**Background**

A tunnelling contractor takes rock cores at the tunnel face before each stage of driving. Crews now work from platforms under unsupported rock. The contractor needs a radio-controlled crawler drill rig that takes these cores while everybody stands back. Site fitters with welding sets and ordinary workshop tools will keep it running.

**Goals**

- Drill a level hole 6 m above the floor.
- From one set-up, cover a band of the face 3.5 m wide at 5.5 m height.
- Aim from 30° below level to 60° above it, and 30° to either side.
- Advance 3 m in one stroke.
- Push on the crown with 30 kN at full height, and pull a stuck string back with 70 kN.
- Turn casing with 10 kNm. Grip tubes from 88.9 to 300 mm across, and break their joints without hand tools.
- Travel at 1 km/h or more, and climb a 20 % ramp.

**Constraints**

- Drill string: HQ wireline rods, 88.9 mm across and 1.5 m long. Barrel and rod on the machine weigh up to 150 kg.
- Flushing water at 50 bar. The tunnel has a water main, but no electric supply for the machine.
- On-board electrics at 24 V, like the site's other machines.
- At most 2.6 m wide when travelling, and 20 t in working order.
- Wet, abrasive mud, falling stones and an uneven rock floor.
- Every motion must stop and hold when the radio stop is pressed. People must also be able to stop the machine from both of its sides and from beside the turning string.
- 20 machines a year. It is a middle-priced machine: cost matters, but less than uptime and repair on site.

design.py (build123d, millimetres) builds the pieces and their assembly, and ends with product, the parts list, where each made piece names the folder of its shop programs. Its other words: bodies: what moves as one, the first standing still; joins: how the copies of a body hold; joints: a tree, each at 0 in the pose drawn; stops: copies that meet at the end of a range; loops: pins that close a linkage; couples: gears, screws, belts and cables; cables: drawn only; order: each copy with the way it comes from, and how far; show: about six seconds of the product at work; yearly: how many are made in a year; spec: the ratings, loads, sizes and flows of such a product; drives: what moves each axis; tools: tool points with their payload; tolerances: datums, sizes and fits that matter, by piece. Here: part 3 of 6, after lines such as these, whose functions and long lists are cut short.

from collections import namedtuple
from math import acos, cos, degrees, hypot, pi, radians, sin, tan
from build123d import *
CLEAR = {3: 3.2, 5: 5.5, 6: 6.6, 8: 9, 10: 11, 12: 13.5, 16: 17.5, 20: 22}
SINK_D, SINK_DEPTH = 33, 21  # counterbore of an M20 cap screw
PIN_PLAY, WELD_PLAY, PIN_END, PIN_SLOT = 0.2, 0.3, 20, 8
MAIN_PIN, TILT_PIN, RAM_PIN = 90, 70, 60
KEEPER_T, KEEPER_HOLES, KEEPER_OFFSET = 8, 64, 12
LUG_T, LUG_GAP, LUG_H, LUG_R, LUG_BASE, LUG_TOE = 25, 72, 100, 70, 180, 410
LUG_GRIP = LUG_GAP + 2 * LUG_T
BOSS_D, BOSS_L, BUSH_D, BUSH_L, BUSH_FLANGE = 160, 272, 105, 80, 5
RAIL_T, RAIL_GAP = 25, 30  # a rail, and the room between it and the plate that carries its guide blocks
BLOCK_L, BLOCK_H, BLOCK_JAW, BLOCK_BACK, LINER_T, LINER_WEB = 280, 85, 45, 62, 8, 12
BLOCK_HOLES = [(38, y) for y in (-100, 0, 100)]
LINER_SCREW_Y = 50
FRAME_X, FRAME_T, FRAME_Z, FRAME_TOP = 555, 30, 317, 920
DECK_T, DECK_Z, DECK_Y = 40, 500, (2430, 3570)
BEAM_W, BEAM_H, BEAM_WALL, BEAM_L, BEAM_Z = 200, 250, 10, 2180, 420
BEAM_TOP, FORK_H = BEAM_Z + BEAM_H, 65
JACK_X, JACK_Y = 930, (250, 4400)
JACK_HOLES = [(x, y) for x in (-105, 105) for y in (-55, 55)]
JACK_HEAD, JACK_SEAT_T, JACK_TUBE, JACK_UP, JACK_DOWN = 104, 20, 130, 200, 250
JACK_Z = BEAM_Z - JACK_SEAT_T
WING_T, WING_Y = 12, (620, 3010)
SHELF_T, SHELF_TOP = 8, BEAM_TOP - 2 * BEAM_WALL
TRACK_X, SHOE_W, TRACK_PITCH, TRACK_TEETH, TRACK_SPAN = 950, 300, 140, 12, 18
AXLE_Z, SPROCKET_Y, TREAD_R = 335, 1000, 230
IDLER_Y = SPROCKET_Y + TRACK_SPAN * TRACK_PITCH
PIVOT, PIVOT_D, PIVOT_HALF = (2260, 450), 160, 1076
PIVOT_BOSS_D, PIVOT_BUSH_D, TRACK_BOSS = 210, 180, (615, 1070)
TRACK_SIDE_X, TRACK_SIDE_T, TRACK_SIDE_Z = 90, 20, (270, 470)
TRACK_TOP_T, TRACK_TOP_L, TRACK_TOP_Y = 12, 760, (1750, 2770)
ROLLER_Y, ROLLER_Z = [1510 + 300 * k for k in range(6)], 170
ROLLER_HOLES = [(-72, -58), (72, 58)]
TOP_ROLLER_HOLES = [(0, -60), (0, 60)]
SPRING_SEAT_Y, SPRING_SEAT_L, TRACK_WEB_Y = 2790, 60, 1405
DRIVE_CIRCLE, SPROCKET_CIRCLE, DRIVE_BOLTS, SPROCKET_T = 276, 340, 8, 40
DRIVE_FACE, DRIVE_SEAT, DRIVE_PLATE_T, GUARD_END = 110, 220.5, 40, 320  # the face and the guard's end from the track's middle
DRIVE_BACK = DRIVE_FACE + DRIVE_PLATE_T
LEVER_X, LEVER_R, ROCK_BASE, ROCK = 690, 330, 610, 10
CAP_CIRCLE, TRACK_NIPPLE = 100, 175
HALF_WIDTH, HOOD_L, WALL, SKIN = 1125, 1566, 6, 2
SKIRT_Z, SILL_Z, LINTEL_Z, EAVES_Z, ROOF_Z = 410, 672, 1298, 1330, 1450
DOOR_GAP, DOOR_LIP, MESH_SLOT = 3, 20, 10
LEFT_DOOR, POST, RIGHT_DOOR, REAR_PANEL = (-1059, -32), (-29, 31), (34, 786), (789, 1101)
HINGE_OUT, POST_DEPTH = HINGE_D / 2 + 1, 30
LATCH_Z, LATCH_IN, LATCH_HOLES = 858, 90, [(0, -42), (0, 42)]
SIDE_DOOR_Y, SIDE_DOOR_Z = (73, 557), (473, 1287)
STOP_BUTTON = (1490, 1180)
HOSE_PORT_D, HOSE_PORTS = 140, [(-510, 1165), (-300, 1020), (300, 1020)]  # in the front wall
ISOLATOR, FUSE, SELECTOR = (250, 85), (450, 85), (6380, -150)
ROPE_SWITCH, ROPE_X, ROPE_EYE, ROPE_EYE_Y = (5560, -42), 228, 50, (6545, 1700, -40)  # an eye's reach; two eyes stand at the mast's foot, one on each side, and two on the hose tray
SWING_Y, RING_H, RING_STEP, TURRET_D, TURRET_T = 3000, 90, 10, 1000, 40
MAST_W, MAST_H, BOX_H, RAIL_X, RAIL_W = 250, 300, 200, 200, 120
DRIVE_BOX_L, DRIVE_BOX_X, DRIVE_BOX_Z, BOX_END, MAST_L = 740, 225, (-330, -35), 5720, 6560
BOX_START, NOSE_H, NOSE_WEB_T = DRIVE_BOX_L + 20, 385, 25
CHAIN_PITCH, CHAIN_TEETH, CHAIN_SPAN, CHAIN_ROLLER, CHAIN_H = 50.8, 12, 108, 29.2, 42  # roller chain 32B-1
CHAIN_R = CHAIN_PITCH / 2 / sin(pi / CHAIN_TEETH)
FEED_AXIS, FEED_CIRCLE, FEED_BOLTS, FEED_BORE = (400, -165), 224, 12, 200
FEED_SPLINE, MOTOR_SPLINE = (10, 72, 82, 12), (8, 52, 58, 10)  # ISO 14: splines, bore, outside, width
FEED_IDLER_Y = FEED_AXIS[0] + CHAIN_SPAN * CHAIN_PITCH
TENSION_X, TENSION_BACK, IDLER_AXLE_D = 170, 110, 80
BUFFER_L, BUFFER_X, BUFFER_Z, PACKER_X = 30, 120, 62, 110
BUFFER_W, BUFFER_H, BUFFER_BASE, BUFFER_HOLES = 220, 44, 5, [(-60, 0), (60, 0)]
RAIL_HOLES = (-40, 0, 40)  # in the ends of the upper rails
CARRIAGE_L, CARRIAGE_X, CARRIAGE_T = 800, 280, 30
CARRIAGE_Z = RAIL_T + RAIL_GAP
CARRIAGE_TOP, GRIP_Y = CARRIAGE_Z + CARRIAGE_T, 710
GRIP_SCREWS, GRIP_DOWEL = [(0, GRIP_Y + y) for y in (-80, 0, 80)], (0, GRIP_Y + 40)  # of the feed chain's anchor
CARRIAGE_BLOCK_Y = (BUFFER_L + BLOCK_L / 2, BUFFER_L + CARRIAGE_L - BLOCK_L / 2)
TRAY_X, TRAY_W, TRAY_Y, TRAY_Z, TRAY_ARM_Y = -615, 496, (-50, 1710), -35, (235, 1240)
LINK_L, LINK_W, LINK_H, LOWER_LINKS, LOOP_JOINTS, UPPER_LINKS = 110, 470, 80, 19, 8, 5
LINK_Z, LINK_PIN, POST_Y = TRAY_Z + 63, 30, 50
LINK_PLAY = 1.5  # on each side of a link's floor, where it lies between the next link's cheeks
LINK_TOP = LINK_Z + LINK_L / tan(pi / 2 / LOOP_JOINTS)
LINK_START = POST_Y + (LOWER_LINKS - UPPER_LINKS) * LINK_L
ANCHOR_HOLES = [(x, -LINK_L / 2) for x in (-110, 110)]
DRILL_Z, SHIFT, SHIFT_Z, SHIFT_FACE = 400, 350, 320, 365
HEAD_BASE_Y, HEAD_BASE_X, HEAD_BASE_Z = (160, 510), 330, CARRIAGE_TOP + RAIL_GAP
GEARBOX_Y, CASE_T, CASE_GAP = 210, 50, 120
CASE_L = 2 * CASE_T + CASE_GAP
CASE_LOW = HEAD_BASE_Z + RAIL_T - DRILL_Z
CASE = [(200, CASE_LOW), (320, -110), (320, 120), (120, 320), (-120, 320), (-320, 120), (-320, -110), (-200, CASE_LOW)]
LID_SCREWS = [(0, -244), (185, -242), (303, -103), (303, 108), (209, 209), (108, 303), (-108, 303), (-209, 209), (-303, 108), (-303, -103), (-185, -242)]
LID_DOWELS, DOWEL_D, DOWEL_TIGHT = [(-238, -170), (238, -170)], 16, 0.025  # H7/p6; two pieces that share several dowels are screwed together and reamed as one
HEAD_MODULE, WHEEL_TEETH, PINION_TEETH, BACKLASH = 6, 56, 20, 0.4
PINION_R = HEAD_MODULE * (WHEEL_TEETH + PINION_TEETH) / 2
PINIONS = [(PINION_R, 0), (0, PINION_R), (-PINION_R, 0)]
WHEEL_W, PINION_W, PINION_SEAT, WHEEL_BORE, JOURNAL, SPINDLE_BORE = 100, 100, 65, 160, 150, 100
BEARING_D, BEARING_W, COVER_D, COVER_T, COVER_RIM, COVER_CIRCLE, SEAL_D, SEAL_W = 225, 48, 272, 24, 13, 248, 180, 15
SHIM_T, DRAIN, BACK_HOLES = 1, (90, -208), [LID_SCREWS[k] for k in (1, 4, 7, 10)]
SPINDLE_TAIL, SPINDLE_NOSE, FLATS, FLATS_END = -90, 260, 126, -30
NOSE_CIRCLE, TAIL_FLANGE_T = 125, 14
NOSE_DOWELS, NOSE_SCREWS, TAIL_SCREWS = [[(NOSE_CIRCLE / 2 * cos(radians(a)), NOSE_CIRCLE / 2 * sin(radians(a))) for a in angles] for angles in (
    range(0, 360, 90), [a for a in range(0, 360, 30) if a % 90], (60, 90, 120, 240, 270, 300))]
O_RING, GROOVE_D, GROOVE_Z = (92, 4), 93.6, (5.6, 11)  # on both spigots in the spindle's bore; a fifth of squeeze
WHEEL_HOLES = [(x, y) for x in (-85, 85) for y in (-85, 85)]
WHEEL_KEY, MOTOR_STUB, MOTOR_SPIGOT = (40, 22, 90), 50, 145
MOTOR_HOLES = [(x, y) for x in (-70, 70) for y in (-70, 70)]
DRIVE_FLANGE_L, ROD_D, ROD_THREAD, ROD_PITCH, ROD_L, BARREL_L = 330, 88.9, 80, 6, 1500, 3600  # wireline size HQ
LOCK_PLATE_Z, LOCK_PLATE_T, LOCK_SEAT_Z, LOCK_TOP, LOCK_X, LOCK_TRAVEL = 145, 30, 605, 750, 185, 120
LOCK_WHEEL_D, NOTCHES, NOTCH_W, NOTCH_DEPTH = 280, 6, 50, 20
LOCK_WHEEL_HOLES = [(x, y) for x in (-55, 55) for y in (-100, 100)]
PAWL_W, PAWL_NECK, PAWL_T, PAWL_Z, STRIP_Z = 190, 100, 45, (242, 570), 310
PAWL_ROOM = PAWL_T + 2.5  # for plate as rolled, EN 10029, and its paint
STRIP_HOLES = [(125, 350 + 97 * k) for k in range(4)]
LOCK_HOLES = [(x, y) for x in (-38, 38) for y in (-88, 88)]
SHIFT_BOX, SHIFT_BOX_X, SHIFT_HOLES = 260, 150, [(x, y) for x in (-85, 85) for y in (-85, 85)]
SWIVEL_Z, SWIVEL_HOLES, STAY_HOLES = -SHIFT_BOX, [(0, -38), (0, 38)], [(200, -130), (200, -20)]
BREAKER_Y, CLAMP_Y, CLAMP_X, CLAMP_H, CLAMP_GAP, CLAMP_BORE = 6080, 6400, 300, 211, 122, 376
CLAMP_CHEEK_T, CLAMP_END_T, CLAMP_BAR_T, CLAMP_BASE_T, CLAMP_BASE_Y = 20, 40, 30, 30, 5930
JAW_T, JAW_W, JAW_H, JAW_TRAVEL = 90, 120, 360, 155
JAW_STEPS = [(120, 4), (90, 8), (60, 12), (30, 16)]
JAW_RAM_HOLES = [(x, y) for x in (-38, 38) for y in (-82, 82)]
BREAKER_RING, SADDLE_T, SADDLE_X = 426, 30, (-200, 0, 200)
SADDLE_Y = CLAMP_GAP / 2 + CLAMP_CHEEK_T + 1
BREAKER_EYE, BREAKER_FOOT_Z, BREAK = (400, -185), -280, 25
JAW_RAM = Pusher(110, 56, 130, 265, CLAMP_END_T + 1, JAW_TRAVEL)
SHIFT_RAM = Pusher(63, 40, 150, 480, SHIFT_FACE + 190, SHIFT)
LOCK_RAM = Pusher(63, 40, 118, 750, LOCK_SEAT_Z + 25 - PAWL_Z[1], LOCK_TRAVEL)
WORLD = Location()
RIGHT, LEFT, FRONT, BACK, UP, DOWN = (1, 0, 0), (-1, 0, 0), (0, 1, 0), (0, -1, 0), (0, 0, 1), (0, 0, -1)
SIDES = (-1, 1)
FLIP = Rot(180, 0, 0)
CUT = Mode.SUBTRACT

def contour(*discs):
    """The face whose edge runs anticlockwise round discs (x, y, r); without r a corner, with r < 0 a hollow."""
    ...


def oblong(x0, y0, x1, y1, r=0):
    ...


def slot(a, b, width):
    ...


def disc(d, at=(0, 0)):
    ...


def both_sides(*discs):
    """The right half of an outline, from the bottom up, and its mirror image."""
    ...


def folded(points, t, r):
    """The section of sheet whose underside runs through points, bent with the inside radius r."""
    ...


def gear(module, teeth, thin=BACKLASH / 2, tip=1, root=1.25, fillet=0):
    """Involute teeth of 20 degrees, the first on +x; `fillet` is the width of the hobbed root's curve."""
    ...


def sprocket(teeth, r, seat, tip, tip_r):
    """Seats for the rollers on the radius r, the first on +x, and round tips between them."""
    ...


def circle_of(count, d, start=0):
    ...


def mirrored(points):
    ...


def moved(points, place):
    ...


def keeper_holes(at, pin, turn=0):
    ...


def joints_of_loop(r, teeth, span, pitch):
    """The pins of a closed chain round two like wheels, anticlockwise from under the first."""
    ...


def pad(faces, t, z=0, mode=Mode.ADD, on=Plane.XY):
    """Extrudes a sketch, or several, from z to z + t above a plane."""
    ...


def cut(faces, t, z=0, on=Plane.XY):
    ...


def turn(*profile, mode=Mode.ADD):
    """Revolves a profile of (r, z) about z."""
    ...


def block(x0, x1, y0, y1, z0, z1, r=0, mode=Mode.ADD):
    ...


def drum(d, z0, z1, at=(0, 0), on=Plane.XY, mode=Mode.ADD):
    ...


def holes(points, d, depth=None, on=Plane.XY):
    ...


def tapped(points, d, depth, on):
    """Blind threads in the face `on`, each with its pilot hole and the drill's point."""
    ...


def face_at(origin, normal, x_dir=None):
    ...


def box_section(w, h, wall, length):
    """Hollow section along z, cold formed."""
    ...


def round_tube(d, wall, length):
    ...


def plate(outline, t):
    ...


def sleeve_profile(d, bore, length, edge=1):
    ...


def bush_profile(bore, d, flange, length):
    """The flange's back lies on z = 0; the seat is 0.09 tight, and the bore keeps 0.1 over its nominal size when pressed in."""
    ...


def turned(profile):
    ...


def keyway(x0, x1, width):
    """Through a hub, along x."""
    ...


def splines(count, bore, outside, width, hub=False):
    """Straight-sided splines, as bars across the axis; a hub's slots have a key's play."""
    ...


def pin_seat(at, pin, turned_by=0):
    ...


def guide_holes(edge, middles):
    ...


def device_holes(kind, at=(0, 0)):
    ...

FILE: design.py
def make_drive_roof():
    return plate(oblong(45, 0, DRIVE_BOX_X, DRIVE_BOX_L), 12)


def make_drive_floor():
    return plate(oblong(-DRIVE_BOX_X, 450, DRIVE_BOX_X, DRIVE_BOX_L), 8)


def make_cross_tube():
    return round_tube(70, 6, 2 * DRIVE_BOX_X)


def make_mast_bulkhead():
    with BuildPart() as flat:
        pad(contour(*both_sides((DRIVE_BOX_X + 20, DRIVE_BOX_Z[0]), (DRIVE_BOX_X + 20, DRIVE_BOX_Z[1]), (145, DRIVE_BOX_Z[1]), (145, 0), (45, 0), (45, BOX_H - MAST_H))), 20)
        cut(oblong(-50, 9 - MAST_H, 50, -215, 8), 20)
    return flat.part


def make_nose_cheek():
    with BuildPart() as cheek:
        pad(contour((BOX_END - 260, 20 - MAST_H), (BOX_END, -MAST_H), (BREAKER_Y - 90, -NOSE_H), (BREAKER_Y + 90, -NOSE_H), (MAST_L, -MAST_H), (MAST_L, 0), (BOX_END - 260, 0)), 20)
        cut(slot((FEED_IDLER_Y - 25, FEED_AXIS[1]), (FEED_IDLER_Y + 35, FEED_AXIS[1]), IDLER_AXLE_D + 0.5), 20)
        holes(device_holes("selector", SELECTOR) + device_holes("rope switch", ROPE_SWITCH), 6)
    return cheek.part


def make_nose_web():
    """Ties the two nose cheeks together under the breaker cylinder's lugs"""
    return plate(oblong(-MAST_W / 2, 10 - NOSE_H, MAST_W / 2, 0), NOSE_WEB_T)


def make_tension_block():
    with BuildPart() as flat:
        pad(contour((MAST_W / 2 + 20, -50), (TENSION_X, 0, 24), (MAST_W / 2 + 20, 50)), 30)
        holes([(TENSION_X, 0)], 20)
    return flat.part


def make_clamp_base():
    with BuildPart() as base:
        pad(oblong(-245, CLAMP_BASE_Y, 245, MAST_L, 15), CLAMP_BASE_T)
        holes([(x, BREAKER_Y + s * (SADDLE_Y + SADDLE_T / 2)) for x in SADDLE_X for s in SIDES], CLEAR[20])
    return base.part


def make_mast_foot():
    return plate(oblong(-160, -MAST_H - 15, 160, CLAMP_BASE_T + 15, 20), 30)


FOOT_SPIKE = [(0, 0), (68, 0), (70, 2), (70, 60), (8, 140), (0, 140)]


def make_foot_spike():
    return turned(FOOT_SPIKE)


def make_rope_eye():
    """Its foot lies on y = 0; a trip rope runs through it or ends in it."""
    with BuildPart() as bracket:
        pad(contour((-15, 0), (15, 0), (0, ROPE_EYE, 12)), 8)
        holes([(0, ROPE_EYE)], 5)
    return bracket.part


END_STOP_HOLES = mirrored([(RAIL_X - RAIL_W / 2 + x, RAIL_T / 2) for x in RAIL_HOLES])
BUFFER_SCREWS = mirrored(moved(BUFFER_HOLES, Pos(BUFFER_X, BUFFER_Z)))


def make_end_stop():
    with BuildPart() as stop:
        pad(oblong(-RAIL_X - 40, DRIVE_BOX_Z[1] - 12, RAIL_X + 40, CARRIAGE_TOP, 8), 20)
        holes(END_STOP_HOLES, CLEAR[12])
        holes(BUFFER_SCREWS, 10)
    return stop.part


def make_front_stop():
    with BuildPart() as stop:
        pad(oblong(-RAIL_X - 40, 0, RAIL_X + 40, CARRIAGE_TOP, 8), 20)
        holes(BUFFER_SCREWS, 10)
    return stop.part


def make_buffer():
    """A pad bonded to a steel base; the bolts' heads lie deep in it."""
    with BuildPart() as buffer:
        block(-BUFFER_W / 2, BUFFER_W / 2, -BUFFER_H / 2, BUFFER_H / 2, 0, BUFFER_L, 5)
        with Locations(*[(*p, BUFFER_L) for p in BUFFER_HOLES]):
            CounterBoreHole(CLEAR[10] / 2, 13, BUFFER_L - BUFFER_BASE)
    return buffer.part


# ---- Feed drive: z runs along the sprocket's axis, from the chain's middle to the right ----
def make_feed_motor():
    """Reducer and brake inside the drive box, the piston motor outside."""
    face = -DRIVE_BOX_X - 20
    with BuildPart() as case:
        turn((0, -565), (22, -565), (36, -520), (36, -470), (54, -440), (54, -300), (62, -295), (62, face - 18), (124, face - 18), (124, face),
             (FEED_BORE / 2 - 0.1, face), (FEED_BORE / 2 - 0.1, -100), (70, -70), (45.1, -70), (45.1, -170), (0, -170))
        holes(circle_of(FEED_BOLTS, FEED_CIRCLE), CLEAR[12])
    return case.part


def make_feed_shaft():
    with BuildPart() as shaft:
        core = FEED_SPLINE[1] / 2 - 0.02
        turn((0, -169.5), (45, -169.5), (45, -40), (core, -40), (core, 39), (35, 39), (35, 272), (34, 274), (0, 274))
        pad(splines(*FEED_SPLINE), 79, -40)
    return shaft.part


def make_feed_sprocket():
    with BuildPart() as wheel:
        pad(sprocket(CHAIN_TEETH, CHAIN_R, CHAIN_ROLLER / 2 + 0.3, CHAIN_R + 14, 3), 29, -14.5)
        drum(120, -40, 40)
        holes([(0, 0)], FEED_SPLINE[1])
        cut(splines(*FEED_SPLINE, hub=True), 80, -40)
    return wheel.part


IDLER_RIM = round(CHAIN_R - CHAIN_ROLLER / 2 - 0.1, 1)  # the chain's rollers run on it
FEED_IDLER = [(46, -35), (64, -35), (65, -34), (65, -14.5), (IDLER_RIM - 3, -14.5), (IDLER_RIM, -11.5), (IDLER_RIM, 11.5), (IDLER_RIM - 3, 14.5), (65, 14.5),
              (65, 34), (64, 35), (46, 35), (45, 34), (45, -34)]
IDLER_BUSH = bush_profile(IDLER_AXLE_D, 90, 110, 32)


def make_feed_idler():
    return turned(FEED_IDLER)


def make_idler_bush():
    return turned(IDLER_BUSH)


def make_feed_chain():
    ends = (0, 0), (CHAIN_SPAN * CHAIN_PITCH, 0)
    plates = Face(slot(*ends, 2 * CHAIN_R + CHAIN_H).outer_wire(), [slot(*ends, 2 * CHAIN_R - CHAIN_H).outer_wire()])
    with BuildPart() as chain:
        for z in (-30, 15.5):
            pad(plates, 14.5, z)
        pad([disc(CHAIN_ROLLER, p) for p in joints_of_loop(CHAIN_R, CHAIN_TEETH, CHAIN_SPAN, CHAIN_PITCH)], 32, -16)
    return chain.part


SLEEVE_D, SLEEVE_WALL, SLEEVE_L = 90, 9.5, 208


def make_feed_sleeve():
    """Spacer from the sprocket to the outer bearing, locked to the shaft by a set screw"""
    with BuildPart() as sleeve:
        drum(SLEEVE_D, 0, SLEEVE_L)
        holes([(0, 0)], SLEEVE_D - 2 * SLEEVE_WALL)
        holes([(0, 0)], 8, SLEEVE_D / 2, on=face_at((0, -SLEEVE_D / 2, SLEEVE_L / 2), BACK))
    return sleeve.part


FEED_HOUSING = [(63.5, 227), (FEED_BORE / 2 - 1, 227), (FEED_BORE / 2 - 0.1, 229), (FEED_BORE / 2 - 0.1, 245), (124, 245), (124, 263), (92, 263), (92, 317), (86, 323),
                (0, 323), (0, 300), (55, 300), (55, 272), (62.5, 272), (62.5, 228)]


def make_feed_housing():
    with BuildPart() as housing:
        turn(*FEED_HOUSING)
        holes(circle_of(6, FEED_CIRCLE), CLEAR[12])
    return housing.part


def make_ball_ring(outer):
    """Deep groove ball bearing 6214; the inner ring carries the balls."""
    gap = 0.05 if outer else -0.05
    way = [(52 + gap, 0), (52 + gap, 6), (56 + gap, 12), (52 + gap, 18), (52 + gap, 24)]
    return turned([(62.5, 0), (62.5, 24), *way[::-1]] if outer else [(35, 0), *way, (35, 24)])


IDLER_AXLE_R = (IDLER_AXLE_D - PIN_PLAY) / 2
IDLER_AXLE = [(0, -200), (IDLER_AXLE_R - 2, -200), (IDLER_AXLE_R, -197), (IDLER_AXLE_R, 197), (IDLER_AXLE_R - 2, 200), (0, 200)]


def make_idler_axle():
    with BuildPart() as axle:
        turn(*IDLER_AXLE)
        holes([(0, s * TENSION_X, -IDLER_AXLE_D / 2) for s in SIDES], 20.5, 20, on=Plane.YZ)
        turn((0, -2.4), (7.25, 2), (7.25, 186), (8, 186), (8, 200), (0, 200), mode=CUT)  # grease, to the gap between the bushes
        holes([(0, 0, -IDLER_AXLE_D / 2)], 5, IDLER_AXLE_D / 2, on=Plane.XZ)
    return axle.part


def make_idler_sleeve():
    return round_tube(101.6, 10.5, MAST_W / 2 - 41)


# ---- Hose tray and hose chain ----
TRAY = [(-TRAY_W / 2, 70), (-TRAY_W / 2, 0), (TRAY_W / 2, 0), (TRAY_W / 2, 70)]


def make_hose_tray():
    with BuildPart() as tray:
        pad(folded(TRAY, 3, 4), TRAY_Y[1] - TRAY_Y[0], -TRAY_Y[1], on=Plane.XZ)
        holes([(x, LINK_START - y) for x, y in ANCHOR_HOLES], CLEAR[8])
    return tray.part


def make_tray_arm(root):
    return box_section(40, 40, 4, TRAY_W / 2 - TRAY_X - root)


TRAY_PIPE = [(TRAY_X - 165, TRAY_Y[1] - 110), (TRAY_X - 165, TRAY_Y[1] + 90), (-MAST_W / 2, TRAY_Y[1] + 90)]


def make_tray_pipe():
    with BuildPart() as pipe:
        with BuildLine() as path:
            FilletPolyline(*TRAY_PIPE, radius=90)
        with BuildSketch(face_at((*TRAY_PIPE[0], 0), FRONT)):
            Circle(15)
            Circle(12, mode=CUT)
        sweep(path=path.wire())
    return pipe.part


def make_link(anchor=False):
    """Studs at y = 0, bores at y = LINK_L; the chain curls toward +z."""
    half, r = LINK_W / 2, LINK_H / 2
    with BuildPart() as link:
        block(22 - half, half - 22, 7, LINK_L - 32, -r, 5 - r)
        block(22 + LINK_PLAY - half, half - 22 - LINK_PLAY, LINK_L - 32, LINK_L - 7, -r, 5 - r)
        block(22 - half, half - 22, 25, LINK_L - 45, r - 5, r)
        for s in SIDES:
            inner, outer = sorted((s * (half - 22), s * (half - 11.5))), sorted((s * (half - 10.5), s * half))
            pad(contour((0, 0, r), (LINK_L - 32, -r), (LINK_L - 45, 0), (LINK_L - 32, r)), 10.5, inner[0], on=Plane.YZ)
            pad(contour((LINK_L, 0, r), (45, r), (45, -r)), 10.5, outer[0], on=Plane.YZ)
            block(*sorted((s * (half - 12), s * (half - 10))), 45, 65, -r, r)
            drum(LINK_PIN, *sorted((s * (half - 12), s * half)), on=Plane.YZ)
        holes([(LINK_L, 0)], LINK_PIN + 0.4, on=Plane.YZ)
        if anchor:
            block(22 + LINK_PLAY - half, half - 22 - LINK_PLAY, 15, LINK_L - 15, TRAY_Z + 3 - LINK_Z, -r)
            holes([(x, -y, TRAY_Z + 3 - LINK_Z) for x, y in ANCHOR_HOLES], 8, 20)
    return link.part


# ---- Carriage ----
def make_carriage_plate():
    across = [(s * BLOCK_L / 2 + y, edge + way * x) for s in SIDES for edge, way in zip(HEAD_BASE_Y, SIDES) for x, y in BLOCK_HOLES]
    with BuildPart() as flat:
        pad(oblong(-CARRIAGE_X, BUFFER_L, CARRIAGE_X, BUFFER_L + CARRIAGE_L), CARRIAGE_T)
        holes(guide_holes(RAIL_X, CARRIAGE_BLOCK_Y) + across, 20)
        holes(GRIP_SCREWS, CLEAR[20])
        holes([GRIP_DOWEL], DOWEL_D)
    return flat.part


def make_chain_anchor():
    """Its cheeks take the pins of the chain's two end links."""
    pins = FEED_AXIS[1] + CHAIN_R
    with BuildPart() as anchor:
        block(-40, 40, GRIP_Y - 110, GRIP_Y + 110, pins - 30, CARRIAGE_Z)
        for x in (-43, 40):
            pad([disc(24, (GRIP_Y + s * 1.5 * CHAIN_PITCH, pins)) for s in SIDES], 3, x, on=Plane.YZ)
        block(-30.1, 30.1, 0, CARRIAGE_L + GRIP_Y, pins - 30, pins + CHAIN_H / 2 + 0.04, mode=CUT)
        holes([(*p, CARRIAGE_Z) for p in GRIP_SCREWS], 20, 38)
        holes([(*GRIP_DOWEL, CARRIAGE_Z)], DOWEL_D, 20)
    return anchor.part


def make_carriage_post():
    anchor = SHIFT_FACE - SHIFT_RAM.reach
    with BuildPart() as post:
        pad(contour((-CARRIAGE_X + 10, CARRIAGE_TOP), (100, CARRIAGE_TOP), (100, CARRIAGE_TOP + 30), (anchor, SHIFT_Z - 70), (anchor, 520), (-290, LINK_TOP + 45),
                    (-350, LINK_TOP + 45), (-350, 300)), 40)
        tapped([(SHIFT_Z, 0)], 24, 38, face_at((anchor, 0, 20), RIGHT))
        tapped([(LINK_TOP, 0)], 20, 36, face_at((-350, 0, 20), LEFT))
    return post.part


CHAIN_PIN_HOLE = 504
CHAIN_PIN = [(0, -32), (8, -32), (10, -30), (10, -5), (8, -5), (8, 0), (LINK_PIN / 2, 0), (LINK_PIN / 2, 515), (LINK_PIN / 2 - 1, 516), (0, 516)]


def make_chain_pin():
    """Carries the moving end of the hose chain; z = 0 is its shoulder, and a cross pin keeps the last link on."""
    with BuildPart() as pin:
        turn(*CHAIN_PIN)
        holes([(0, CHAIN_PIN_HOLE)], 6, on=Plane.XZ)
    return pin.part


# ---- Rotary head: z runs along the drill axis from the gear case's rear face, y is up ----
def make_head_base():
    return plate(oblong(-HEAD_BASE_X, HEAD_BASE_Y[0], HEAD_BASE_X, HEAD_BASE_Y[1]), RAIL_T)


def bearing_seat(outside):
    """The cover's threads are blind, so that no oil creeps along them."""
    holes([(0, 0)], BEARING_D)
    tapped(COVER_HOLES, 10, 20, outside)


def make_case_back():
    with BuildPart() as back:
        pad(contour(*CASE), CASE_T)
        bearing_seat(face_at((0, 0, 0), DOWN))
        holes(PINIONS, PINION_SEAT)
        holes(BACK_HOLES, CLEAR[8])  # to hold it by; the wall covers them
    return back.part


def make_case_wall():
    with BuildPart() as wall:
        pad(contour(*CASE), CASE_GAP)
        cut(contour(*both_sides((150, -205, 20), (262, -70, 20), (PINION_R, -4, 73), (PINION_R, 20, 67), (20, PINION_R, 68), (0, PINION_R, 72))), CASE_GAP)
        tapped(LID_SCREWS, 12, 26, Plane.XY.offset(CASE_GAP))
        holes([(*p, CASE_GAP) for p in LID_DOWELS], DOWEL_D, 20)
        holes([(0, -CASE_GAP / 2, 320)], 20, 30, on=face_at((0, 0, 0), FRONT))  # oil filler
    return wall.part


def make_case_lid():
    """It is bedded in anaerobic flange sealant, as are the shims, the pinion bushes and the motors' flanges."""
    with BuildPart() as lid:
        pad(contour(*[(x, max(y, CASE_LOW + 2)) for x, y in CASE]), CASE_T)
        bearing_seat(Plane.XY.offset(CASE_T))
        holes(PINIONS, MOTOR_SPIGOT)
        tapped([p for at in PINIONS for p in moved(MOTOR_HOLES, Pos(*at))], 12, 25, Plane.XY.offset(CASE_T))
        holes([DRAIN], 20)
        holes(LID_SCREWS, CLEAR[12])
        holes(LID_DOWELS, DOWEL_D)
    return lid.part


def make_oil_plug():
    with BuildPart() as plug:
        drum(20, -14, 0)
        with BuildSketch():
            RegularPolygon(13.5, 6, major_radius=False)
        extrude(amount=12)
    return plug.part


WHEEL_Z = CASE_T + (CASE_GAP - WHEEL_W) / 2
CONE_SEAT = JOURNAL + 0.06  # pressed into the bearings' inner rings
SPINDLE = [(SPINDLE_BORE / 2 + 1, SPINDLE_TAIL), (JOURNAL / 2 - 2, SPINDLE_TAIL), (CONE_SEAT / 2, SPINDLE_TAIL + 4), (CONE_SEAT / 2, CASE_T), (WHEEL_BORE / 2 - 1, CASE_T),
           (WHEEL_BORE / 2 - 0.02, CASE_T + 1), (WHEEL_BORE / 2 - 0.02, WHEEL_Z + WHEEL_W), (88, WHEEL_Z + WHEEL_W), (88, CASE_T + CASE_GAP), (CONE_SEAT / 2, CASE_T + CASE_GAP),
           (CONE_SEAT / 2, SPINDLE_NOSE - 4), (JOURNAL / 2 - 1, SPINDLE_NOSE), (SPINDLE_BORE / 2 + 1, SPINDLE_NOSE), (SPINDLE_BORE / 2, SPINDLE_NOSE - 1), (SPINDLE_BORE / 2, SPINDLE_TAIL + 1)]
KEY_FLOOR = WHEEL_BORE / 2 - 13


def make_spindle():
    width, height, length = WHEEL_KEY
    with BuildPart() as spindle:
        turn(*SPINDLE)
        for s in SIDES:
            block(*sorted((s * FLATS / 2, s * JOURNAL)), -JOURNAL, JOURNAL, SPINDLE_TAIL, FLATS_END, mode=CUT)
            cut(slot((0, (width - length) / 2), (0, (length - width) / 2), width), height, on=face_at((s * KEY_FLOOR, 0, CASE_L / 2), (s, 0, 0)))
        tapped(NOSE_SCREWS, 12, 26, Plane.XY.offset(SPINDLE_NOSE))
        holes([(*p, SPINDLE_NOSE) for p in NOSE_DOWELS], DOWEL_D, 20)
        tapped(TAIL_SCREWS, 10, 20, face_at((0, 0, SPINDLE_TAIL), DOWN))
    return spindle.part


WHEEL_KEYWAY = keyway(-KEY_FLOOR - WHEEL_KEY[1] - 0.4, KEY_FLOOR + WHEEL_KEY[1] + 0.4, WHEEL_KEY[0])


def make_wheel():
    with BuildPart() as wheel:
        pad(gear(HEAD_MODULE, WHEEL_TEETH, fillet=1.3), WHEEL_W)
        holes([(0, 0)], WHEEL_BORE)
        holes(WHEEL_HOLES, CLEAR[8])  # to hold and lift it by
        cut(WHEEL_KEYWAY, WHEEL_W)
    return wheel.part


WHEEL_SPACER = sleeve_profile(178, WHEEL_BORE + 0.2, WHEEL_Z - CASE_T)


def make_wheel_spacer():
    return turned(WHEEL_SPACER)


def make_pinion():
    """z = 0 is the rear end of its teeth; it sits on the motor's shaft and runs on a stub behind."""
    with BuildPart() as pinion:
        pad(gear(HEAD_MODULE, PINION_TEETH, fillet=2.2), PINION_W)
        holes([(0, 0)], MOTOR_SPLINE[1])
        cut(splines(*MOTOR_SPLINE, hub=True), PINION_W)
    return pinion.part


PINION_BUSH = [(0, -CASE_T), (31.5, -CASE_T), (32.54, 2 - CASE_T), (32.54, 0), (42, 0), (42, 9.5), (26, 9.5), (25.07, 8.5), (25.07, -40), (0, -40)]

def make_pinion_bush():
    return turned(PINION_BUSH)


def make_head_motor():
    """Disc brake and orbital motor, up z from the flange's face."""
    with BuildPart() as case:
        turn((30.1, -CASE_T - 9.5), (45, -CASE_T - 9.5), (45, -20), (MOTOR_SPIGOT / 2 - 0.05, -20), (MOTOR_SPIGOT / 2 - 0.05, 0), (70, 0), (70, 24), (86, 30), (86, 108), (79, 115), (79, 190), (74, 192),
             (74, 235), (79, 237), (79, 290), (0, 290), (0, 80), (30.1, 80))
        block(-85, 85, -85, 85, 0, 20, 14)
        drum(60.2, 0, 20, mode=CUT)
        block(-48, 48, 40, 92, 235, 300, 6)
        holes(MOTOR_HOLES, CLEAR[12], 21)
    return case.part


def make_head_motor_shaft():
    end, shoulder, stub, core = -CASE_T - CASE_GAP - 35, -CASE_T - 10, MOTOR_STUB / 2 - 0.01, MOTOR_SPLINE[1] / 2 - 0.02
    with BuildPart() as shaft:
        turn((0, end), (stub - 1, end), (stub, end + 2), (stub, shoulder - 95), (core, shoulder - 95), (core, shoulder), (30, shoulder), (30, 79.5), (0, 79.5))
        pad(splines(*MOTOR_SPLINE), 95, shoulder - 95)
    return shaft.part


def make_taper_ring(outer):
    """Taper roller bearing 32030; z = 0 is the back of the outer ring, and the inner ring carries the rollers."""
    if outer:
        return turned([(99, 0), (BEARING_D / 2, 0), (BEARING_D / 2, 36), (109, 36)])
    return turned([(JOURNAL / 2, 1), (99.2, 1), (108.9, 36), (104, 44), (92, 44), (92, BEARING_W), (JOURNAL / 2, BEARING_W)])


COVER_HOLES = circle_of(8, COVER_CIRCLE, 22.5)
SPIGOT_L = SHIM_T + CASE_T - BEARING_W
BEARING_COVER = [(97, -SPIGOT_L), (BEARING_D / 2 - 0.6, -SPIGOT_L), (BEARING_D / 2 - 0.1, 0.5 - SPIGOT_L), (BEARING_D / 2 - 0.1, 0), (COVER_D / 2, 0), (COVER_D / 2, COVER_RIM), (110, COVER_RIM), (110, COVER_T - 2), (108, COVER_T),
                 (SEAL_D / 2 + 1, COVER_T), (SEAL_D / 2, COVER_T - 2), (SEAL_D / 2, COVER_T - SEAL_W - 1), (78, COVER_T - SEAL_W - 1), (78, 1), (97, 1)]


def make_bearing_cover():
    with BuildPart() as cover:
        turn(*BEARING_COVER)
        holes(COVER_HOLES, CLEAR[10])
    return cover.part


def make_cover_shim():
    """Its thickness is chosen at fitting, to give the spindle's bearings 0.05 of end play."""
    with BuildPart() as shim:
        pad(disc(COVER_D), SHIM_T)
        holes([(0, 0)], BEARING_D + 0.5)
        holes(COVER_HOLES, CLEAR[10])
    return shim.part


def make_shaft_seal():
    return turned([(JOURNAL / 2, 0), (SEAL_D / 2, 0), (SEAL_D / 2, SEAL_W), (JOURNAL / 2 + 1, SEAL_W), (JOURNAL / 2, 9)])


SPIGOT_R = SPINDLE_BORE / 2 - 0.04
BORE_SPIGOT = [(SPIGOT_R - 1, -15), (SPIGOT_R, -14), (SPIGOT_R, -GROOVE_Z[1]), (GROOVE_D / 2, -GROOVE_Z[1]), (GROOVE_D / 2, -GROOVE_Z[0]), (SPIGOT_R, -GROOVE_Z[0]), (SPIGOT_R, 0)]
DRIVE_FLANGE = [(20, -15), *BORE_SPIGOT, (JOURNAL / 2 - 1, 0), (JOURNAL / 2 - 1, 28), (50, 28), (ROD_D / 2, 60),
                (ROD_D / 2, DRIVE_FLANGE_L), (36, DRIVE_FLANGE_L), (36, DRIVE_FLANGE_L + 10), (ROD_THREAD / 2, DRIVE_FLANGE_L + 10), (ROD_THREAD / 2, DRIVE_FLANGE_L + 41),
                (ROD_THREAD / 2 - 4, DRIVE_FLANGE_L + 45), (20, DRIVE_FLANGE_L + 45)]


def make_drive_flange():
    """Its pin takes the box of an HQ rod; the thread is parallel"""
    with BuildPart() as flange:
        turn(*DRIVE_FLANGE)
        holes(NOSE_SCREWS, CLEAR[12])
        holes(NOSE_DOWELS, DOWEL_D)
    return flange.part


def make_drill_rod():
    r, box = ROD_D / 2, ROD_THREAD / 2
    return turned([(box, 0), (r, 0), (r, ROD_L), (box, ROD_L), (box, ROD_L + 45), (36, ROD_L + 45), (36, ROD_L - 30), (38.9, ROD_L - 60), (38.9, 48), (box, 48)])


def make_core_barrel():
    """Outer tube, reaming shell and a crown with six waterways."""
    r, box, end = ROD_D / 2, ROD_THREAD / 2, BARREL_L
    with BuildPart() as barrel:
        turn((box, 0), (r, 0), (46, 60), (46, end - 220), (48, end - 215), (48, end - 150), (46, end - 145), (46, end - 30), (48, end - 28), (48, end),
             (31.75, end), (31.75, end - 40), (33.5, end - 60), (33.5, 48), (box, 48))
        for k in range(3):
            cut(Rot(0, 0, 60 * k) * oblong(-50, -3, 50, 3), 10, end - 10)
    return barrel.part


SWIVEL_L = SPINDLE_TAIL - SWIVEL_Z


def make_swivel_body():
    """z = 0 is its rear face. It rides on the stem's own bearings, and the stay only keeps it from turning."""
    with BuildPart() as body:
        turn((16, -40), (8, -40), (8, -70), (24, -70), (24, 0), (52, 0), (52, SWIVEL_L - 30), (30.1, SWIVEL_L - 30), (30.1, 40), (16, 40))
        holes(SWIVEL_HOLES, 10, 24)
    return body.part


def make_swivel_stem():
    face = SWIVEL_L - TAIL_FLANGE_T
    with BuildPart() as stem:
        turn((16, 40.1), (30, 40.1), (30, face), (JOURNAL / 2 - 1, face), (JOURNAL / 2 - 1, SWIVEL_L), *[(r, SWIVEL_L - z) for r, z in BORE_SPIGOT[::-1]], (16, SWIVEL_L + 15))
        holes(TAIL_SCREWS, CLEAR[10])
    return stem.part


def make_swivel_stay():
    with BuildPart() as stay:
        pad(contour((-50, -50, 20), (SHIFT_BOX_X + 80, -170), (SHIFT_BOX_X + 80, 20), (0, 0, 62)), 10)
        holes([(0, 0)], 50)
        holes(SWIVEL_HOLES + STAY_HOLES, CLEAR[10])
    return stay.part


def make_shift_box():
    with BuildPart() as box:
        add(box_section(SHIFT_BOX, SHIFT_BOX, 12.5, SHIFT_FACE - 25 - SHIFT_BOX_X))
        holes([(y + DRILL_Z - SHIFT_Z, x - SHIFT_BOX_X, -SHIFT_BOX / 2) for x, y in STAY_HOLES], 10, 13, on=Plane.YZ)
    return box.part


def make_shift_plate():
    off = GEARBOX_Y - SHIFT_BOX / 2 - POST_Y
    with BuildPart() as flat:
        pad(oblong(-SHIFT_BOX / 2 + off - 8, -SHIFT_BOX / 2 - 8, SHIFT_BOX / 2 + off - 1, SHIFT_BOX / 2 + 8, 25), 25)
        holes([(0, 0)], SHIFT_RAM.rod + 4)
        holes(SHIFT_HOLES, 16)
    return flat.part


def make_lock_plate():
    with BuildPart() as flat:
        pad(contour(*both_sides((100, LOCK_PLATE_Z), (125, STRIP_Z - 40), (LOCK_X, STRIP_Z), (LOCK_X, LOCK_TOP), (80, LOCK_TOP), (80, LOCK_SEAT_Z))), LOCK_PLATE_T)
        holes(mirrored(STRIP_HOLES), 16)
    return flat.part


def make_lock_seat():
    with BuildPart() as seat:
        pad(oblong(-60, -108, 60, 108, 10), 25)
        holes([(0, 0)], LOCK_RAM.rod + 4)
        holes(LOCK_HOLES, 12)
    return seat.part


STRIP_W, STRIP_H, STRIP_LIP = 120, 70, 30
STRIP_L = 2 * (sum(y for _, y in STRIP_HOLES) / len(STRIP_HOLES) - STRIP_Z)


def make_lock_strip():
    """Drawn about the middle of its row of screws; its lip reaches over the pawl toward -x."""
    edge = PAWL_W / 2 + 0.5 - STRIP_HOLES[0][0]
    with BuildPart() as strip:
        block(edge - STRIP_LIP, edge - STRIP_LIP + STRIP_W, -STRIP_L / 2, STRIP_L / 2, 0, STRIP_H)
        block(edge - STRIP_LIP, edge, -STRIP_L, STRIP_L, 0, PAWL_ROOM, mode=CUT)
        with Locations(*[(0, y - STRIP_Z - STRIP_L / 2, STRIP_H) for _, y in STRIP_HOLES]):
            CounterBoreHole(CLEAR[16] / 2, 13, 17)
    return strip.part


def make_lock_pawl():
    """Its tooth drops into a notch of the lock wheel, and its neck bears on the two guides."""
    (low, top), tooth, neck = PAWL_Z, NOTCH_W / 2 - 2, PAWL_NECK / 2
    with BuildPart() as pawl:
        pad(contour(*both_sides((tooth - 3, low), (tooth, low + 6), (tooth, low + 24), (neck, low + 30), (neck, low + 170), (PAWL_W / 2, low + 180), (PAWL_W / 2, top))), PAWL_T)
        tapped([(0, -PAWL_T / 2)], 24, 38, face_at((0, top, 0), FRONT))
    return pawl.part


def make_lock_guide():
    inner = PAWL_NECK / 2 + 1
    return plate(contour((inner, LOCK_PLATE_Z + 5), (92, LOCK_PLATE_Z + 5), (117, STRIP_Z - 25), (inner + 4, STRIP_Z - 25), (inner, STRIP_Z - 35)), PAWL_T)


LOCK_WHEEL_BORE = oblong(-FLATS / 2 - 0.1, -JOURNAL / 2 - 0.15, FLATS / 2 + 0.1, JOURNAL / 2 + 0.15, 30)


def make_lock_wheel():
    """It sits on the spindle's two flats."""
    r, t = LOCK_WHEEL_D / 2, FLATS_END - SPINDLE_TAIL
    with BuildPart() as wheel:
        pad(disc(LOCK_WHEEL_D), t)
        cut([Rot(0, 0, 360 * k / NOTCHES) * oblong(-NOTCH_W / 2, r - NOTCH_DEPTH, NOTCH_W / 2, r + 10, 3) for k in range(NOTCHES)], t)
        cut(LOCK_WHEEL_BORE, t)
        holes(LOCK_WHEEL_HOLES, CLEAR[8])  # to hold and draw it by
    return wheel.part


# ---- Clamps, drawn about the drill axis ----
def make_clamp_cheek():
    with BuildPart() as cheek:
        pad(oblong(-CLAMP_X, -CLAMP_H, CLAMP_X, CLAMP_H), CLAMP_CHEEK_T)
        holes([(0, 0)], CLAMP_BORE)
    return cheek.part


def make_clamp_end():
    with BuildPart() as end:
        pad(oblong(-CLAMP_GAP / 2, -CLAMP_H, CLAMP_GAP / 2, CLAMP_H), CLAMP_END_T)
        holes([(0, 0)], JAW_RAM.rod + 4)
        holes(JAW_RAM_HOLES, 16)
    return end.part


def make_clamp_bar():
    return plate(oblong(CLAMP_END_T - CLAMP_X, -CLAMP_GAP / 2, CLAMP_X - CLAMP_END_T, CLAMP_GAP / 2), CLAMP_BAR_T)


def make_jaw():
    """z = 0 is its back; the steps of its vee bite the rod."""
    with BuildPart() as jaw:
        block(-JAW_W / 2, JAW_W / 2, -JAW_H / 2, JAW_H / 2, 0, JAW_T)
        for width, depth in JAW_STEPS:
            cut(oblong(-width / 2, JAW_T - depth, width / 2, JAW_T + 2, 1), JAW_W, -JAW_W / 2, on=Plane.YZ)
        tapped([(0, 0)], 24, 38, face_at((0, 0, 0), DOWN))
    return jaw.part


def make_clamp_pedestal():
    return box_section(300, 150, 10, DRILL_Z - CLAMP_H - CLAMP_BASE_T)


def make_breaker_ring():
    return round_tube(BREAKER_RING, (BREAKER_RING - CLAMP_BORE) / 2, SADDLE_T + 3)


def make_breaker_saddle():
    foot = CLAMP_BASE_T - DRILL_Z
    with BuildPart() as saddle:
        pad(contour((-235, foot), (235, foot), (0, 0, 255)), SADDLE_T)
        holes([(0, 0)], BREAKER_RING + 0.6)
        tapped([(x, SADDLE_T / 2) for x in SADDLE_X], 20, 36, face_at((0, foot, 0), BACK))
    return saddle.part


def make_breaker_arm():
    with BuildPart() as arm:
        pad(contour((140, -CLAMP_H), (290, -CLAMP_H - 50), (*BREAKER_EYE, LUG_R), (CLAMP_X, -115), (CLAMP_X, -CLAMP_H)), LUG_T)
        pin_seat(BREAKER_EYE, RAM_PIN, -90)
    return arm.part


# ---- Putting it together: each call places a copy, gives it its body, and adds its step to the order ----
PLACES, BODIES, RAMS, JOINS, JOINTS, LOOPS, COUPLES, STOPS, DRIVES = {}, {}, {}, [], [], [], [], [], []
HANDS, TRAVEL = {-1: "left", 1: "right"}, 300


def side(x, y=0, z=0):
    """For what is drawn in (y, z) and grows toward +x."""
    return face_at((x, y, z), RIGHT).location


def across(y, x=0, z=0):
    """For what is drawn in (x, z) and grows toward -y."""
    return face_at((x, y, z), BACK).location


def facing(origin, normal, x_dir=None):
    return face_at(origin, normal, x_dir).location


def handed(hand, t):
    """Turns a plate over for the left side."""
    return WORLD if hand > 0 else Pos(0, 0, t) * Rot(0, 180, 0)


def pin_frame(at, axis, foot):
    """The middle of a fork: z along the pin, and the lugs' feet toward -y."""
    return facing(at, axis, Vector(axis).cross(Vector(foot)))


def point(frame, at=(0, 0, 0)):
    return [round(v, 3) for v in (frame * Pos(*at)).position]


def heading(frame, way):
    return [round(v, 6) for v in (frame * Pos(*way)).position - frame.position]


class Bench:
    """A list of steps, and the body and frame in which pieces are placed and come in."""

    def __init__(self, body, frame=WORLD, steps=None):
        self.body, self.frame, self.steps = body, frame, [] if steps is None else steps

    def on(self, body=None, frame=None):
        return Bench(body or self.body, frame or self.frame, self.steps)

    def at(self, place):
        return self.on(frame=self.frame * place)

    def aside(self, place=WORLD):
        return Bench(self.body, self.frame * place)

    def copy(self, name, place=WORLD, body=None):
        PLACES.setdefault(name, []).append(self.frame * place)
        label = f"{name}-{len(PLACES[name])}"
        BODIES.setdefault(body or self.body, []).append(label)
        return label

    def step(self, copies, *moves):
        """The way that it comes from, and how far; or a path from its place outward."""
        ways = [heading(self.frame, move) for move in moves if not isinstance(move, (int, float))]
        travel = moves[1] if len(moves) > len(ways) else TRAVEL
        self.steps.append({"put": copies} | ({"path": ways} if len(ways) > 1 else {"from": ways[0], "travel": travel} if ways else {}))

    def put(self, name, place=WORLD, *moves, weld=(), press=()):
        label = self.copy(name, place)
        self.step([label], *moves)
        JOINS.extend([[label, other, "weld"] for other in weld] + [[label, other, "press"] for other in press])
        return label

    def unit(self, fixed, moving, body, place, *moves, spin=WORLD):
        """The two parts of a bought unit."""
        pair = [self.copy(fixed, place), self.copy(moving, place * spin, body)]
        self.step(pair, *moves)
        return pair

    def wind(self, name, place, body=None):
        """For chains, whose links are joined beforehand, laid in place and then closed"""
        self.steps.append({"put": [self.copy(name, place, body)], "in_place": "wound"})
        return self.steps[-1]["put"][0]

    def take(self, group, name, *moves):
        self.steps.append({"group": name, "steps": group.steps})
        self.step(["@" + name], *moves)

    def screws(self, name, points, z=0, under=False, room=10, path=()):
        copies = [self.copy(name, Pos(*p, z) * (FLIP if under else WORLD)) for p in points]
        length = name.rpartition("x")[2]
        self.step(copies, *(path or (DOWN if under else UP, room + (int(length) if length.isdigit() else 20))))
        return copies

    def joint(self, name, kind, base, at, axis, span=None, moves=None, **words):
        JOINTS.append({"name": name, "type": kind, "on": base, "moves": moves or self.body, "at": point(self.frame, at), "axis": heading(self.frame, axis)}
                      | ({"range": list(span)} if span else {}) | words)

    def lugs(self, fork, weld, name="Lug"):
        return [self.at(fork).put(name, Pos(0, 0, z), FRONT, weld=weld) for z in (-LUG_GRIP / 2, LUG_GAP / 2)]

    def pin(self, fork, name="Ram pin", d=RAM_PIN, grip=LUG_GRIP):
        seat = self.at(fork * Pos(0, 0, grip / 2))
        seat.put(name, WORLD, UP, grip + 30)
        seat.put("Keeper", Pos(0, -d / 2 - KEEPER_OFFSET), (0, -10, 0), (0, 0, 60))
        seat.screws("Bolt M12x25", keeper_holes((0, 0), d), KEEPER_T)

    def boss(self, y, z, weld):
        boss = self.put("Pivot boss", side(-BOSS_L / 2, y, z), RIGHT, weld=weld)
        for s in SIDES:
            self.put("Pivot bush", facing((s * BOSS_L / 2, y, z), (s, 0, 0)), (s, 0, 0), press=[boss])
        self.put("Grease nipple", across(y - BOSS_D / 2, z=z), (0, -15, 0), (0, 0, 500))

    def guide(self, seat, way=UP):
        """A guide block with its liner; its screws follow by guide_screws."""
        pair = self.aside(seat)
        name = pair.put("Guide block")
        pair.put("Guide liner", WORLD, LEFT)
        pair.at(side(BLOCK_BACK)).screws("Screw M8x60", [(LINER_SCREW_Y, BLOCK_H / 2)])
        self.take(pair, name.lower(), heading(seat, way))

    def guide_screws(self, seats, *path):
        for seat in seats:
            self.at(seat).screws("Screw M20x90", BLOCK_HOLES, BLOCK_H - SINK_DEPTH, path=path)


def swinging_ram(bench, piece, name, base, link, foot, eye_at, axis, *moves, end="Rod end"):
    """A cylinder between two links: it swings on the first, and its rod's eye closes the loop."""
    way = Vector(eye_at) - Vector(foot)
    barrel, rod = facing(foot, way, axis), facing(eye_at, way, axis)  # the ports face along rod x axis
    ram = Bench(f"{name} barrel", barrel)
    pair = ram.unit(f"{piece} barrel", f"{piece} rod", f"{name} rod", WORLD, spin=Pos(0, 0, way.length))
    ram.on(f"{name} rod", rod).put(end, WORLD, UP)
    bench.on(frame=barrel).take(ram, f"{name} ram", *moves)
    ram.joint(f"{name} swivel", "hinge", base, (0, 0, 0), RIGHT)
    ram.joint(f"{name} stroke", "slide", ram.body, (0, 0, way.length), UP, moves=f"{name} rod")
    RAMS[name] = barrel
    LOOPS.append({"between": [f"{name} rod", link], "at": point(rod), "axis": heading(rod, RIGHT)})
    return pair


# A cylinder's brake is its counterbalance or lock valve, and a hinge that cylinders turn is rated at their lever in the working poses
# Where two or three like drives share a joint, one of them is named, and the rating is their sum
# Tracks and spindle have two speeds: their torque is that of the low one, their speed that of the high one
# Each range is the joint's own; the controller also keeps the links off each other and the weight well inside the jacks
def drive(joint, by, rated, peak, speed, brake=True):
    DRIVES.append({"joint": joint, "by": by, "rated": rated, "peak": peak, "speed": speed, "brake": brake})


def stroke_ends(joint, span, pair):
    STOPS.extend({"joint": joint, "at": end, "between": pair} for end in span)


# Screws from M10 up are of class 10.9, and 12.9 in the slewing rings, on their drives and on the spindle; all go in with thread locker.
rig = Bench("frame")

# Main frame and the hood's frame, welded
floor = rig.put("Frame floor", Pos(0, 0, FRAME_Z))
webs = [rig.put("Deck web", across(y), UP, weld=[floor]) for y in (DECK_Y[0] + 40, DECK_Y[1] - 20)]
deck = rig.put("Swing deck", Pos(0, SWING_Y, DECK_Z - DECK_T), UP, weld=webs)
cheeks = {s: rig.put("Frame side", side(s * (FRAME_X + FRAME_T / 2) - FRAME_T / 2), (s, 0, 0), weld=[floor, deck, *webs]) for s in SIDES}
beams = [rig.put("Jack beam", side(-BEAM_L / 2, y, BEAM_Z + BEAM_H / 2), way, weld=cheeks.values()) for y, way in zip(JACK_Y, (BACK, FRONT))]
for beam, y in zip(beams, JACK_Y):
    for s in SIDES:
        rig.put("Jack seat", Pos(s * JACK_X, y, JACK_Z), DOWN, weld=[beam])
rig.put("Battery frame", Pos(0, JACK_Y[0], BEAM_TOP), UP, weld=beams[:1])
shelf = rig.put("Rear shelf", Pos(0, 0, SHELF_TOP - SHELF_T), BACK, weld=beams[:1])
rear = rig.put("Rear frame", across(WALL), BACK, weld=[shelf])
ROCK_FOOT = {s: pin_frame((s * LEVER_X, PIVOT[0] + ROCK_BASE, PIVOT[1] + LEVER_R), (s, 0, 0), FRONT) for s in SIDES}
ROCK_BRACKET_Y = PIVOT[0] + ROCK_BASE + LUG_H + 25
walls, wings, bosses = {}, [], []
for s in SIDES:
    out, root = (s, 0, 0), s * (FRAME_X + FRAME_T)
    bosses.append(rig.put("Frame boss", facing((s * (TRACK_BOSS[0] - BUSH_FLANGE - 0.5), *PIVOT), (-s, 0, 0)), out, weld=[cheeks[s]]))
    bracket = rig.put("Rock bracket", across(ROCK_BRACKET_Y, root) * handed(s, 25), out, weld=[cheeks[s]])
    rig.put("Brace", Pos(root, ROCK_BRACKET_Y, PIVOT[1] + LEVER_R - 10) * handed(s, 20), out, weld=[cheeks[s], bracket])
    rig.lugs(ROCK_FOOT[s], [bracket])
    wings.append(rig.put(f"{HANDS[s].title()} wing", Pos(0, 0, FRAME_TOP - WING_T), out, weld=[cheeks[s], bracket]))
    guard = rig.put("Mud guard", across(WING_Y[0], root) * handed(s, WALL), out, weld=[cheeks[s], wings[-1]])
    walls[s] = rig.put("Side frame", side(s * (HALF_WIDTH - WALL / 2) - WALL / 2), out, weld=[rear, wings[-1], guard])
    rig.put("Striker", Pos(s * (HALF_WIDTH - (WALL + POST_DEPTH) / 2), SIDE_DOOR_Y[s < 0] - s * (DOOR_GAP + 22), LATCH_Z - 30), UP, weld=[walls[s]])
rig.put("Pivot shaft", side(-PIVOT_HALF, *PIVOT), RIGHT, weld=bosses)
front = rig.put("Front wall", across(HOOD_L), UP, weld=[*walls.values(), *wings])
rig.put("Roof frame", Pos(0, 0, EAVES_Z - WALL), UP, weld=[rear, front, *walls.values()])
post = rig.put("Door post", Pos(sum(POST) / 2, POST_DEPTH / 2, SILL_Z), BACK, weld=[rear])
panel = rig.put("Rear panel", facing((REAR_PANEL[0], 0, SILL_Z), FRONT, UP), BACK, weld=[rear])

# Undercarriage
for s in SIDES:
    hand, out, inward, x = HANDS[s], (s, 0, 0), (-s, 0, 0), s * TRACK_X
    bogie = Bench(f"{hand} track frame")
    sole = bogie.put("Track sole", Pos(x, 0, TRACK_SIDE_Z[0] - 20))
    plates = {k: bogie.put("Track side", side(x + k * (TRACK_SIDE_X + TRACK_SIDE_T / 2) - TRACK_SIDE_T / 2), UP, weld=[sole]) for k in SIDES}
    for y in (TRACK_WEB_Y, SPRING_SEAT_Y - SPRING_SEAT_L / 2):
        bogie.put("Spring stop", across(y, x), UP, weld=[sole, *plates.values()])
    for y in TRACK_TOP_Y:
        bogie.put("Track top", Pos(x, y, TRACK_SIDE_Z[1] - TRACK_TOP_T), UP, weld=plates.values())
    hub = facing((x, SPROCKET_Y, AXLE_Z), out)
    flange = bogie.put("Drive plate", side(x - s * (DRIVE_FACE + DRIVE_BACK) / 2 - DRIVE_PLATE_T / 2, SPROCKET_Y, AXLE_Z), inward, weld=[plates[-s]])
    bogie.put("Motor guard", hub * Pos(0, 0, -DRIVE_BACK) * FLIP, inward, weld=[flange])
    boss = bogie.put("Track boss", facing((s * TRACK_BOSS[0], *PIVOT), out), inward, weld=plates.values())
    for off in (LUG_GAP / 2, -LUG_GRIP / 2)[::s]:
        bogie.put("Rock lever", side(s * LEVER_X + off, *PIVOT), inward, weld=[boss])
    for end, way in zip(TRACK_BOSS, (inward, out)):
        bogie.put("Track bush", facing((s * end, *PIVOT), way), way, press=[boss])
    bogie.put("Grease nipple", across(PIVOT[0] - PIVOT_BOSS_D / 2, s * (TRACK_BOSS[0] + TRACK_NIPPLE), PIVOT[1]), BACK, 40)
    final = bogie.unit("Final drive case", "Final drive hub", f"{hand} sprocket", hub, out)
    bogie.at(hub).screws("Bolt M16x70", circle_of(DRIVE_BOLTS, DRIVE_CIRCLE), -DRIVE_BACK, under=True)
    wheel = bogie.on(f"{hand} sprocket", hub)
    driver = wheel.put("Track sprocket", WORLD, UP)
    wheel.screws("Bolt M16x70", circle_of(DRIVE_BOLTS, SPROCKET_CIRCLE), SPROCKET_T / 2)
    _, idler = bogie.unit("Idler yoke", "Idler", f"{hand} idler", side(x, IDLER_Y, AXLE_Z), FRONT)
    for k in SIDES:
        bogie.at(facing((x, SPRING_SEAT_Y, AXLE_Z), (k, 0, 0))).screws("Bolt M16x50", [(0, 0)], TRACK_SIDE_X + TRACK_SIDE_T)
    for y in ROLLER_Y:
        seat = bogie.at(Pos(x, y, TRACK_SIDE_Z[0] - 20))
        seat.put("Bottom roller", WORLD, DOWN)
        seat.screws("Bolt M16x40", ROLLER_HOLES, -20, under=True)
    for y in TRACK_TOP_Y:
        seat = bogie.at(Pos(x, y, TRACK_SIDE_Z[1]))
        seat.put("Top roller", WORLD, UP)
        seat.screws("Bolt M12x25", TOP_ROLLER_HOLES, 12)
    track = bogie.wind("Track", side(x, SPROCKET_Y, AXLE_Z))
    rig.take(bogie, bogie.body, out, 900)
    cap = rig.at(facing((s * PIVOT_HALF, *PIVOT), out))
    cap.put("Shaft cap", WORLD, UP)
    cap.screws("Bolt M16x40", circle_of(3, CAP_CIRCLE), 15)
    bogie.joint(f"{hand} oscillation", "hinge", "frame", (x, *PIVOT), RIGHT, (-ROCK, ROCK))
    bogie.joint(f"{hand} track", "hinge", bogie.body, (x, SPROCKET_Y, AXLE_Z), LEFT, moves=f"{hand} sprocket")
    bogie.joint(f"{hand} idler", "hinge", bogie.body, (x, IDLER_Y, AXLE_Z), LEFT, moves=f"{hand} idler")
    COUPLES.append({"follows": f"{hand} idler", "drive": f"{hand} track", "between": [idler, driver], "belt": track})
    lever = pin_frame((s * LEVER_X, PIVOT[0], PIVOT[1] + LEVER_R), out, DOWN)
    ram = swinging_ram(rig, "Rock ram", f"{hand} rock", "frame", bogie.body, point(ROCK_FOOT[s]), point(lever), RIGHT, (0, -0.6, -1), 700)
    rig.steps[-1]["turn"] = {"at": point(lever), "axis": RIGHT, "angle": -35}
    rig.pin(ROCK_FOOT[s])
    rig.on(bogie.body).pin(lever)
    drive(f"{hand} track", final, 14000, 18000, 94)
    drive(f"{hand} oscillation", ram, 99000, 110000, 2)

for s in SIDES:
    for end, y in zip(("rear", "front"), JACK_Y):
        name, seat = f"{end} {HANDS[s]} jack", rig.at(Pos(s * JACK_X, y, 0))
        jack = seat.unit("Jack barrel", "Jack rod", name, Pos(0, 0, JACK_Z), DOWN, spin=Pos(0, 0, -JACK_Z))
        seat.screws("Bolt M16x120", JACK_HOLES, JACK_Z - JACK_HEAD, under=True)
        seat.on(name).put("Jack pad", WORLD, DOWN)
        seat.on(name).screws("Screw M20x50", [(0, 0)], 25, under=True)
        seat.on(name).joint(name, "slide", "frame", (0, 0, BEAM_Z), UP, (-JACK_DOWN, JACK_UP))
        stroke_ends(name, (-JACK_DOWN, JACK_UP), jack)
        drive(name, jack, 150000, 190000, 30)

# Fittings in the hood's walls, and the power pack
for x, z in HOSE_PORTS:
    rig.put("Grommet", across(HOOD_L, x, z), FRONT, 40)
for s in SIDES:
    seat = rig.at(facing((s * HALF_WIDTH, *STOP_BUTTON), (s, 0, 0)))
    seat.put("Stop button", WORLD, UP)
    seat.put("Stop nut", WORLD, DOWN)
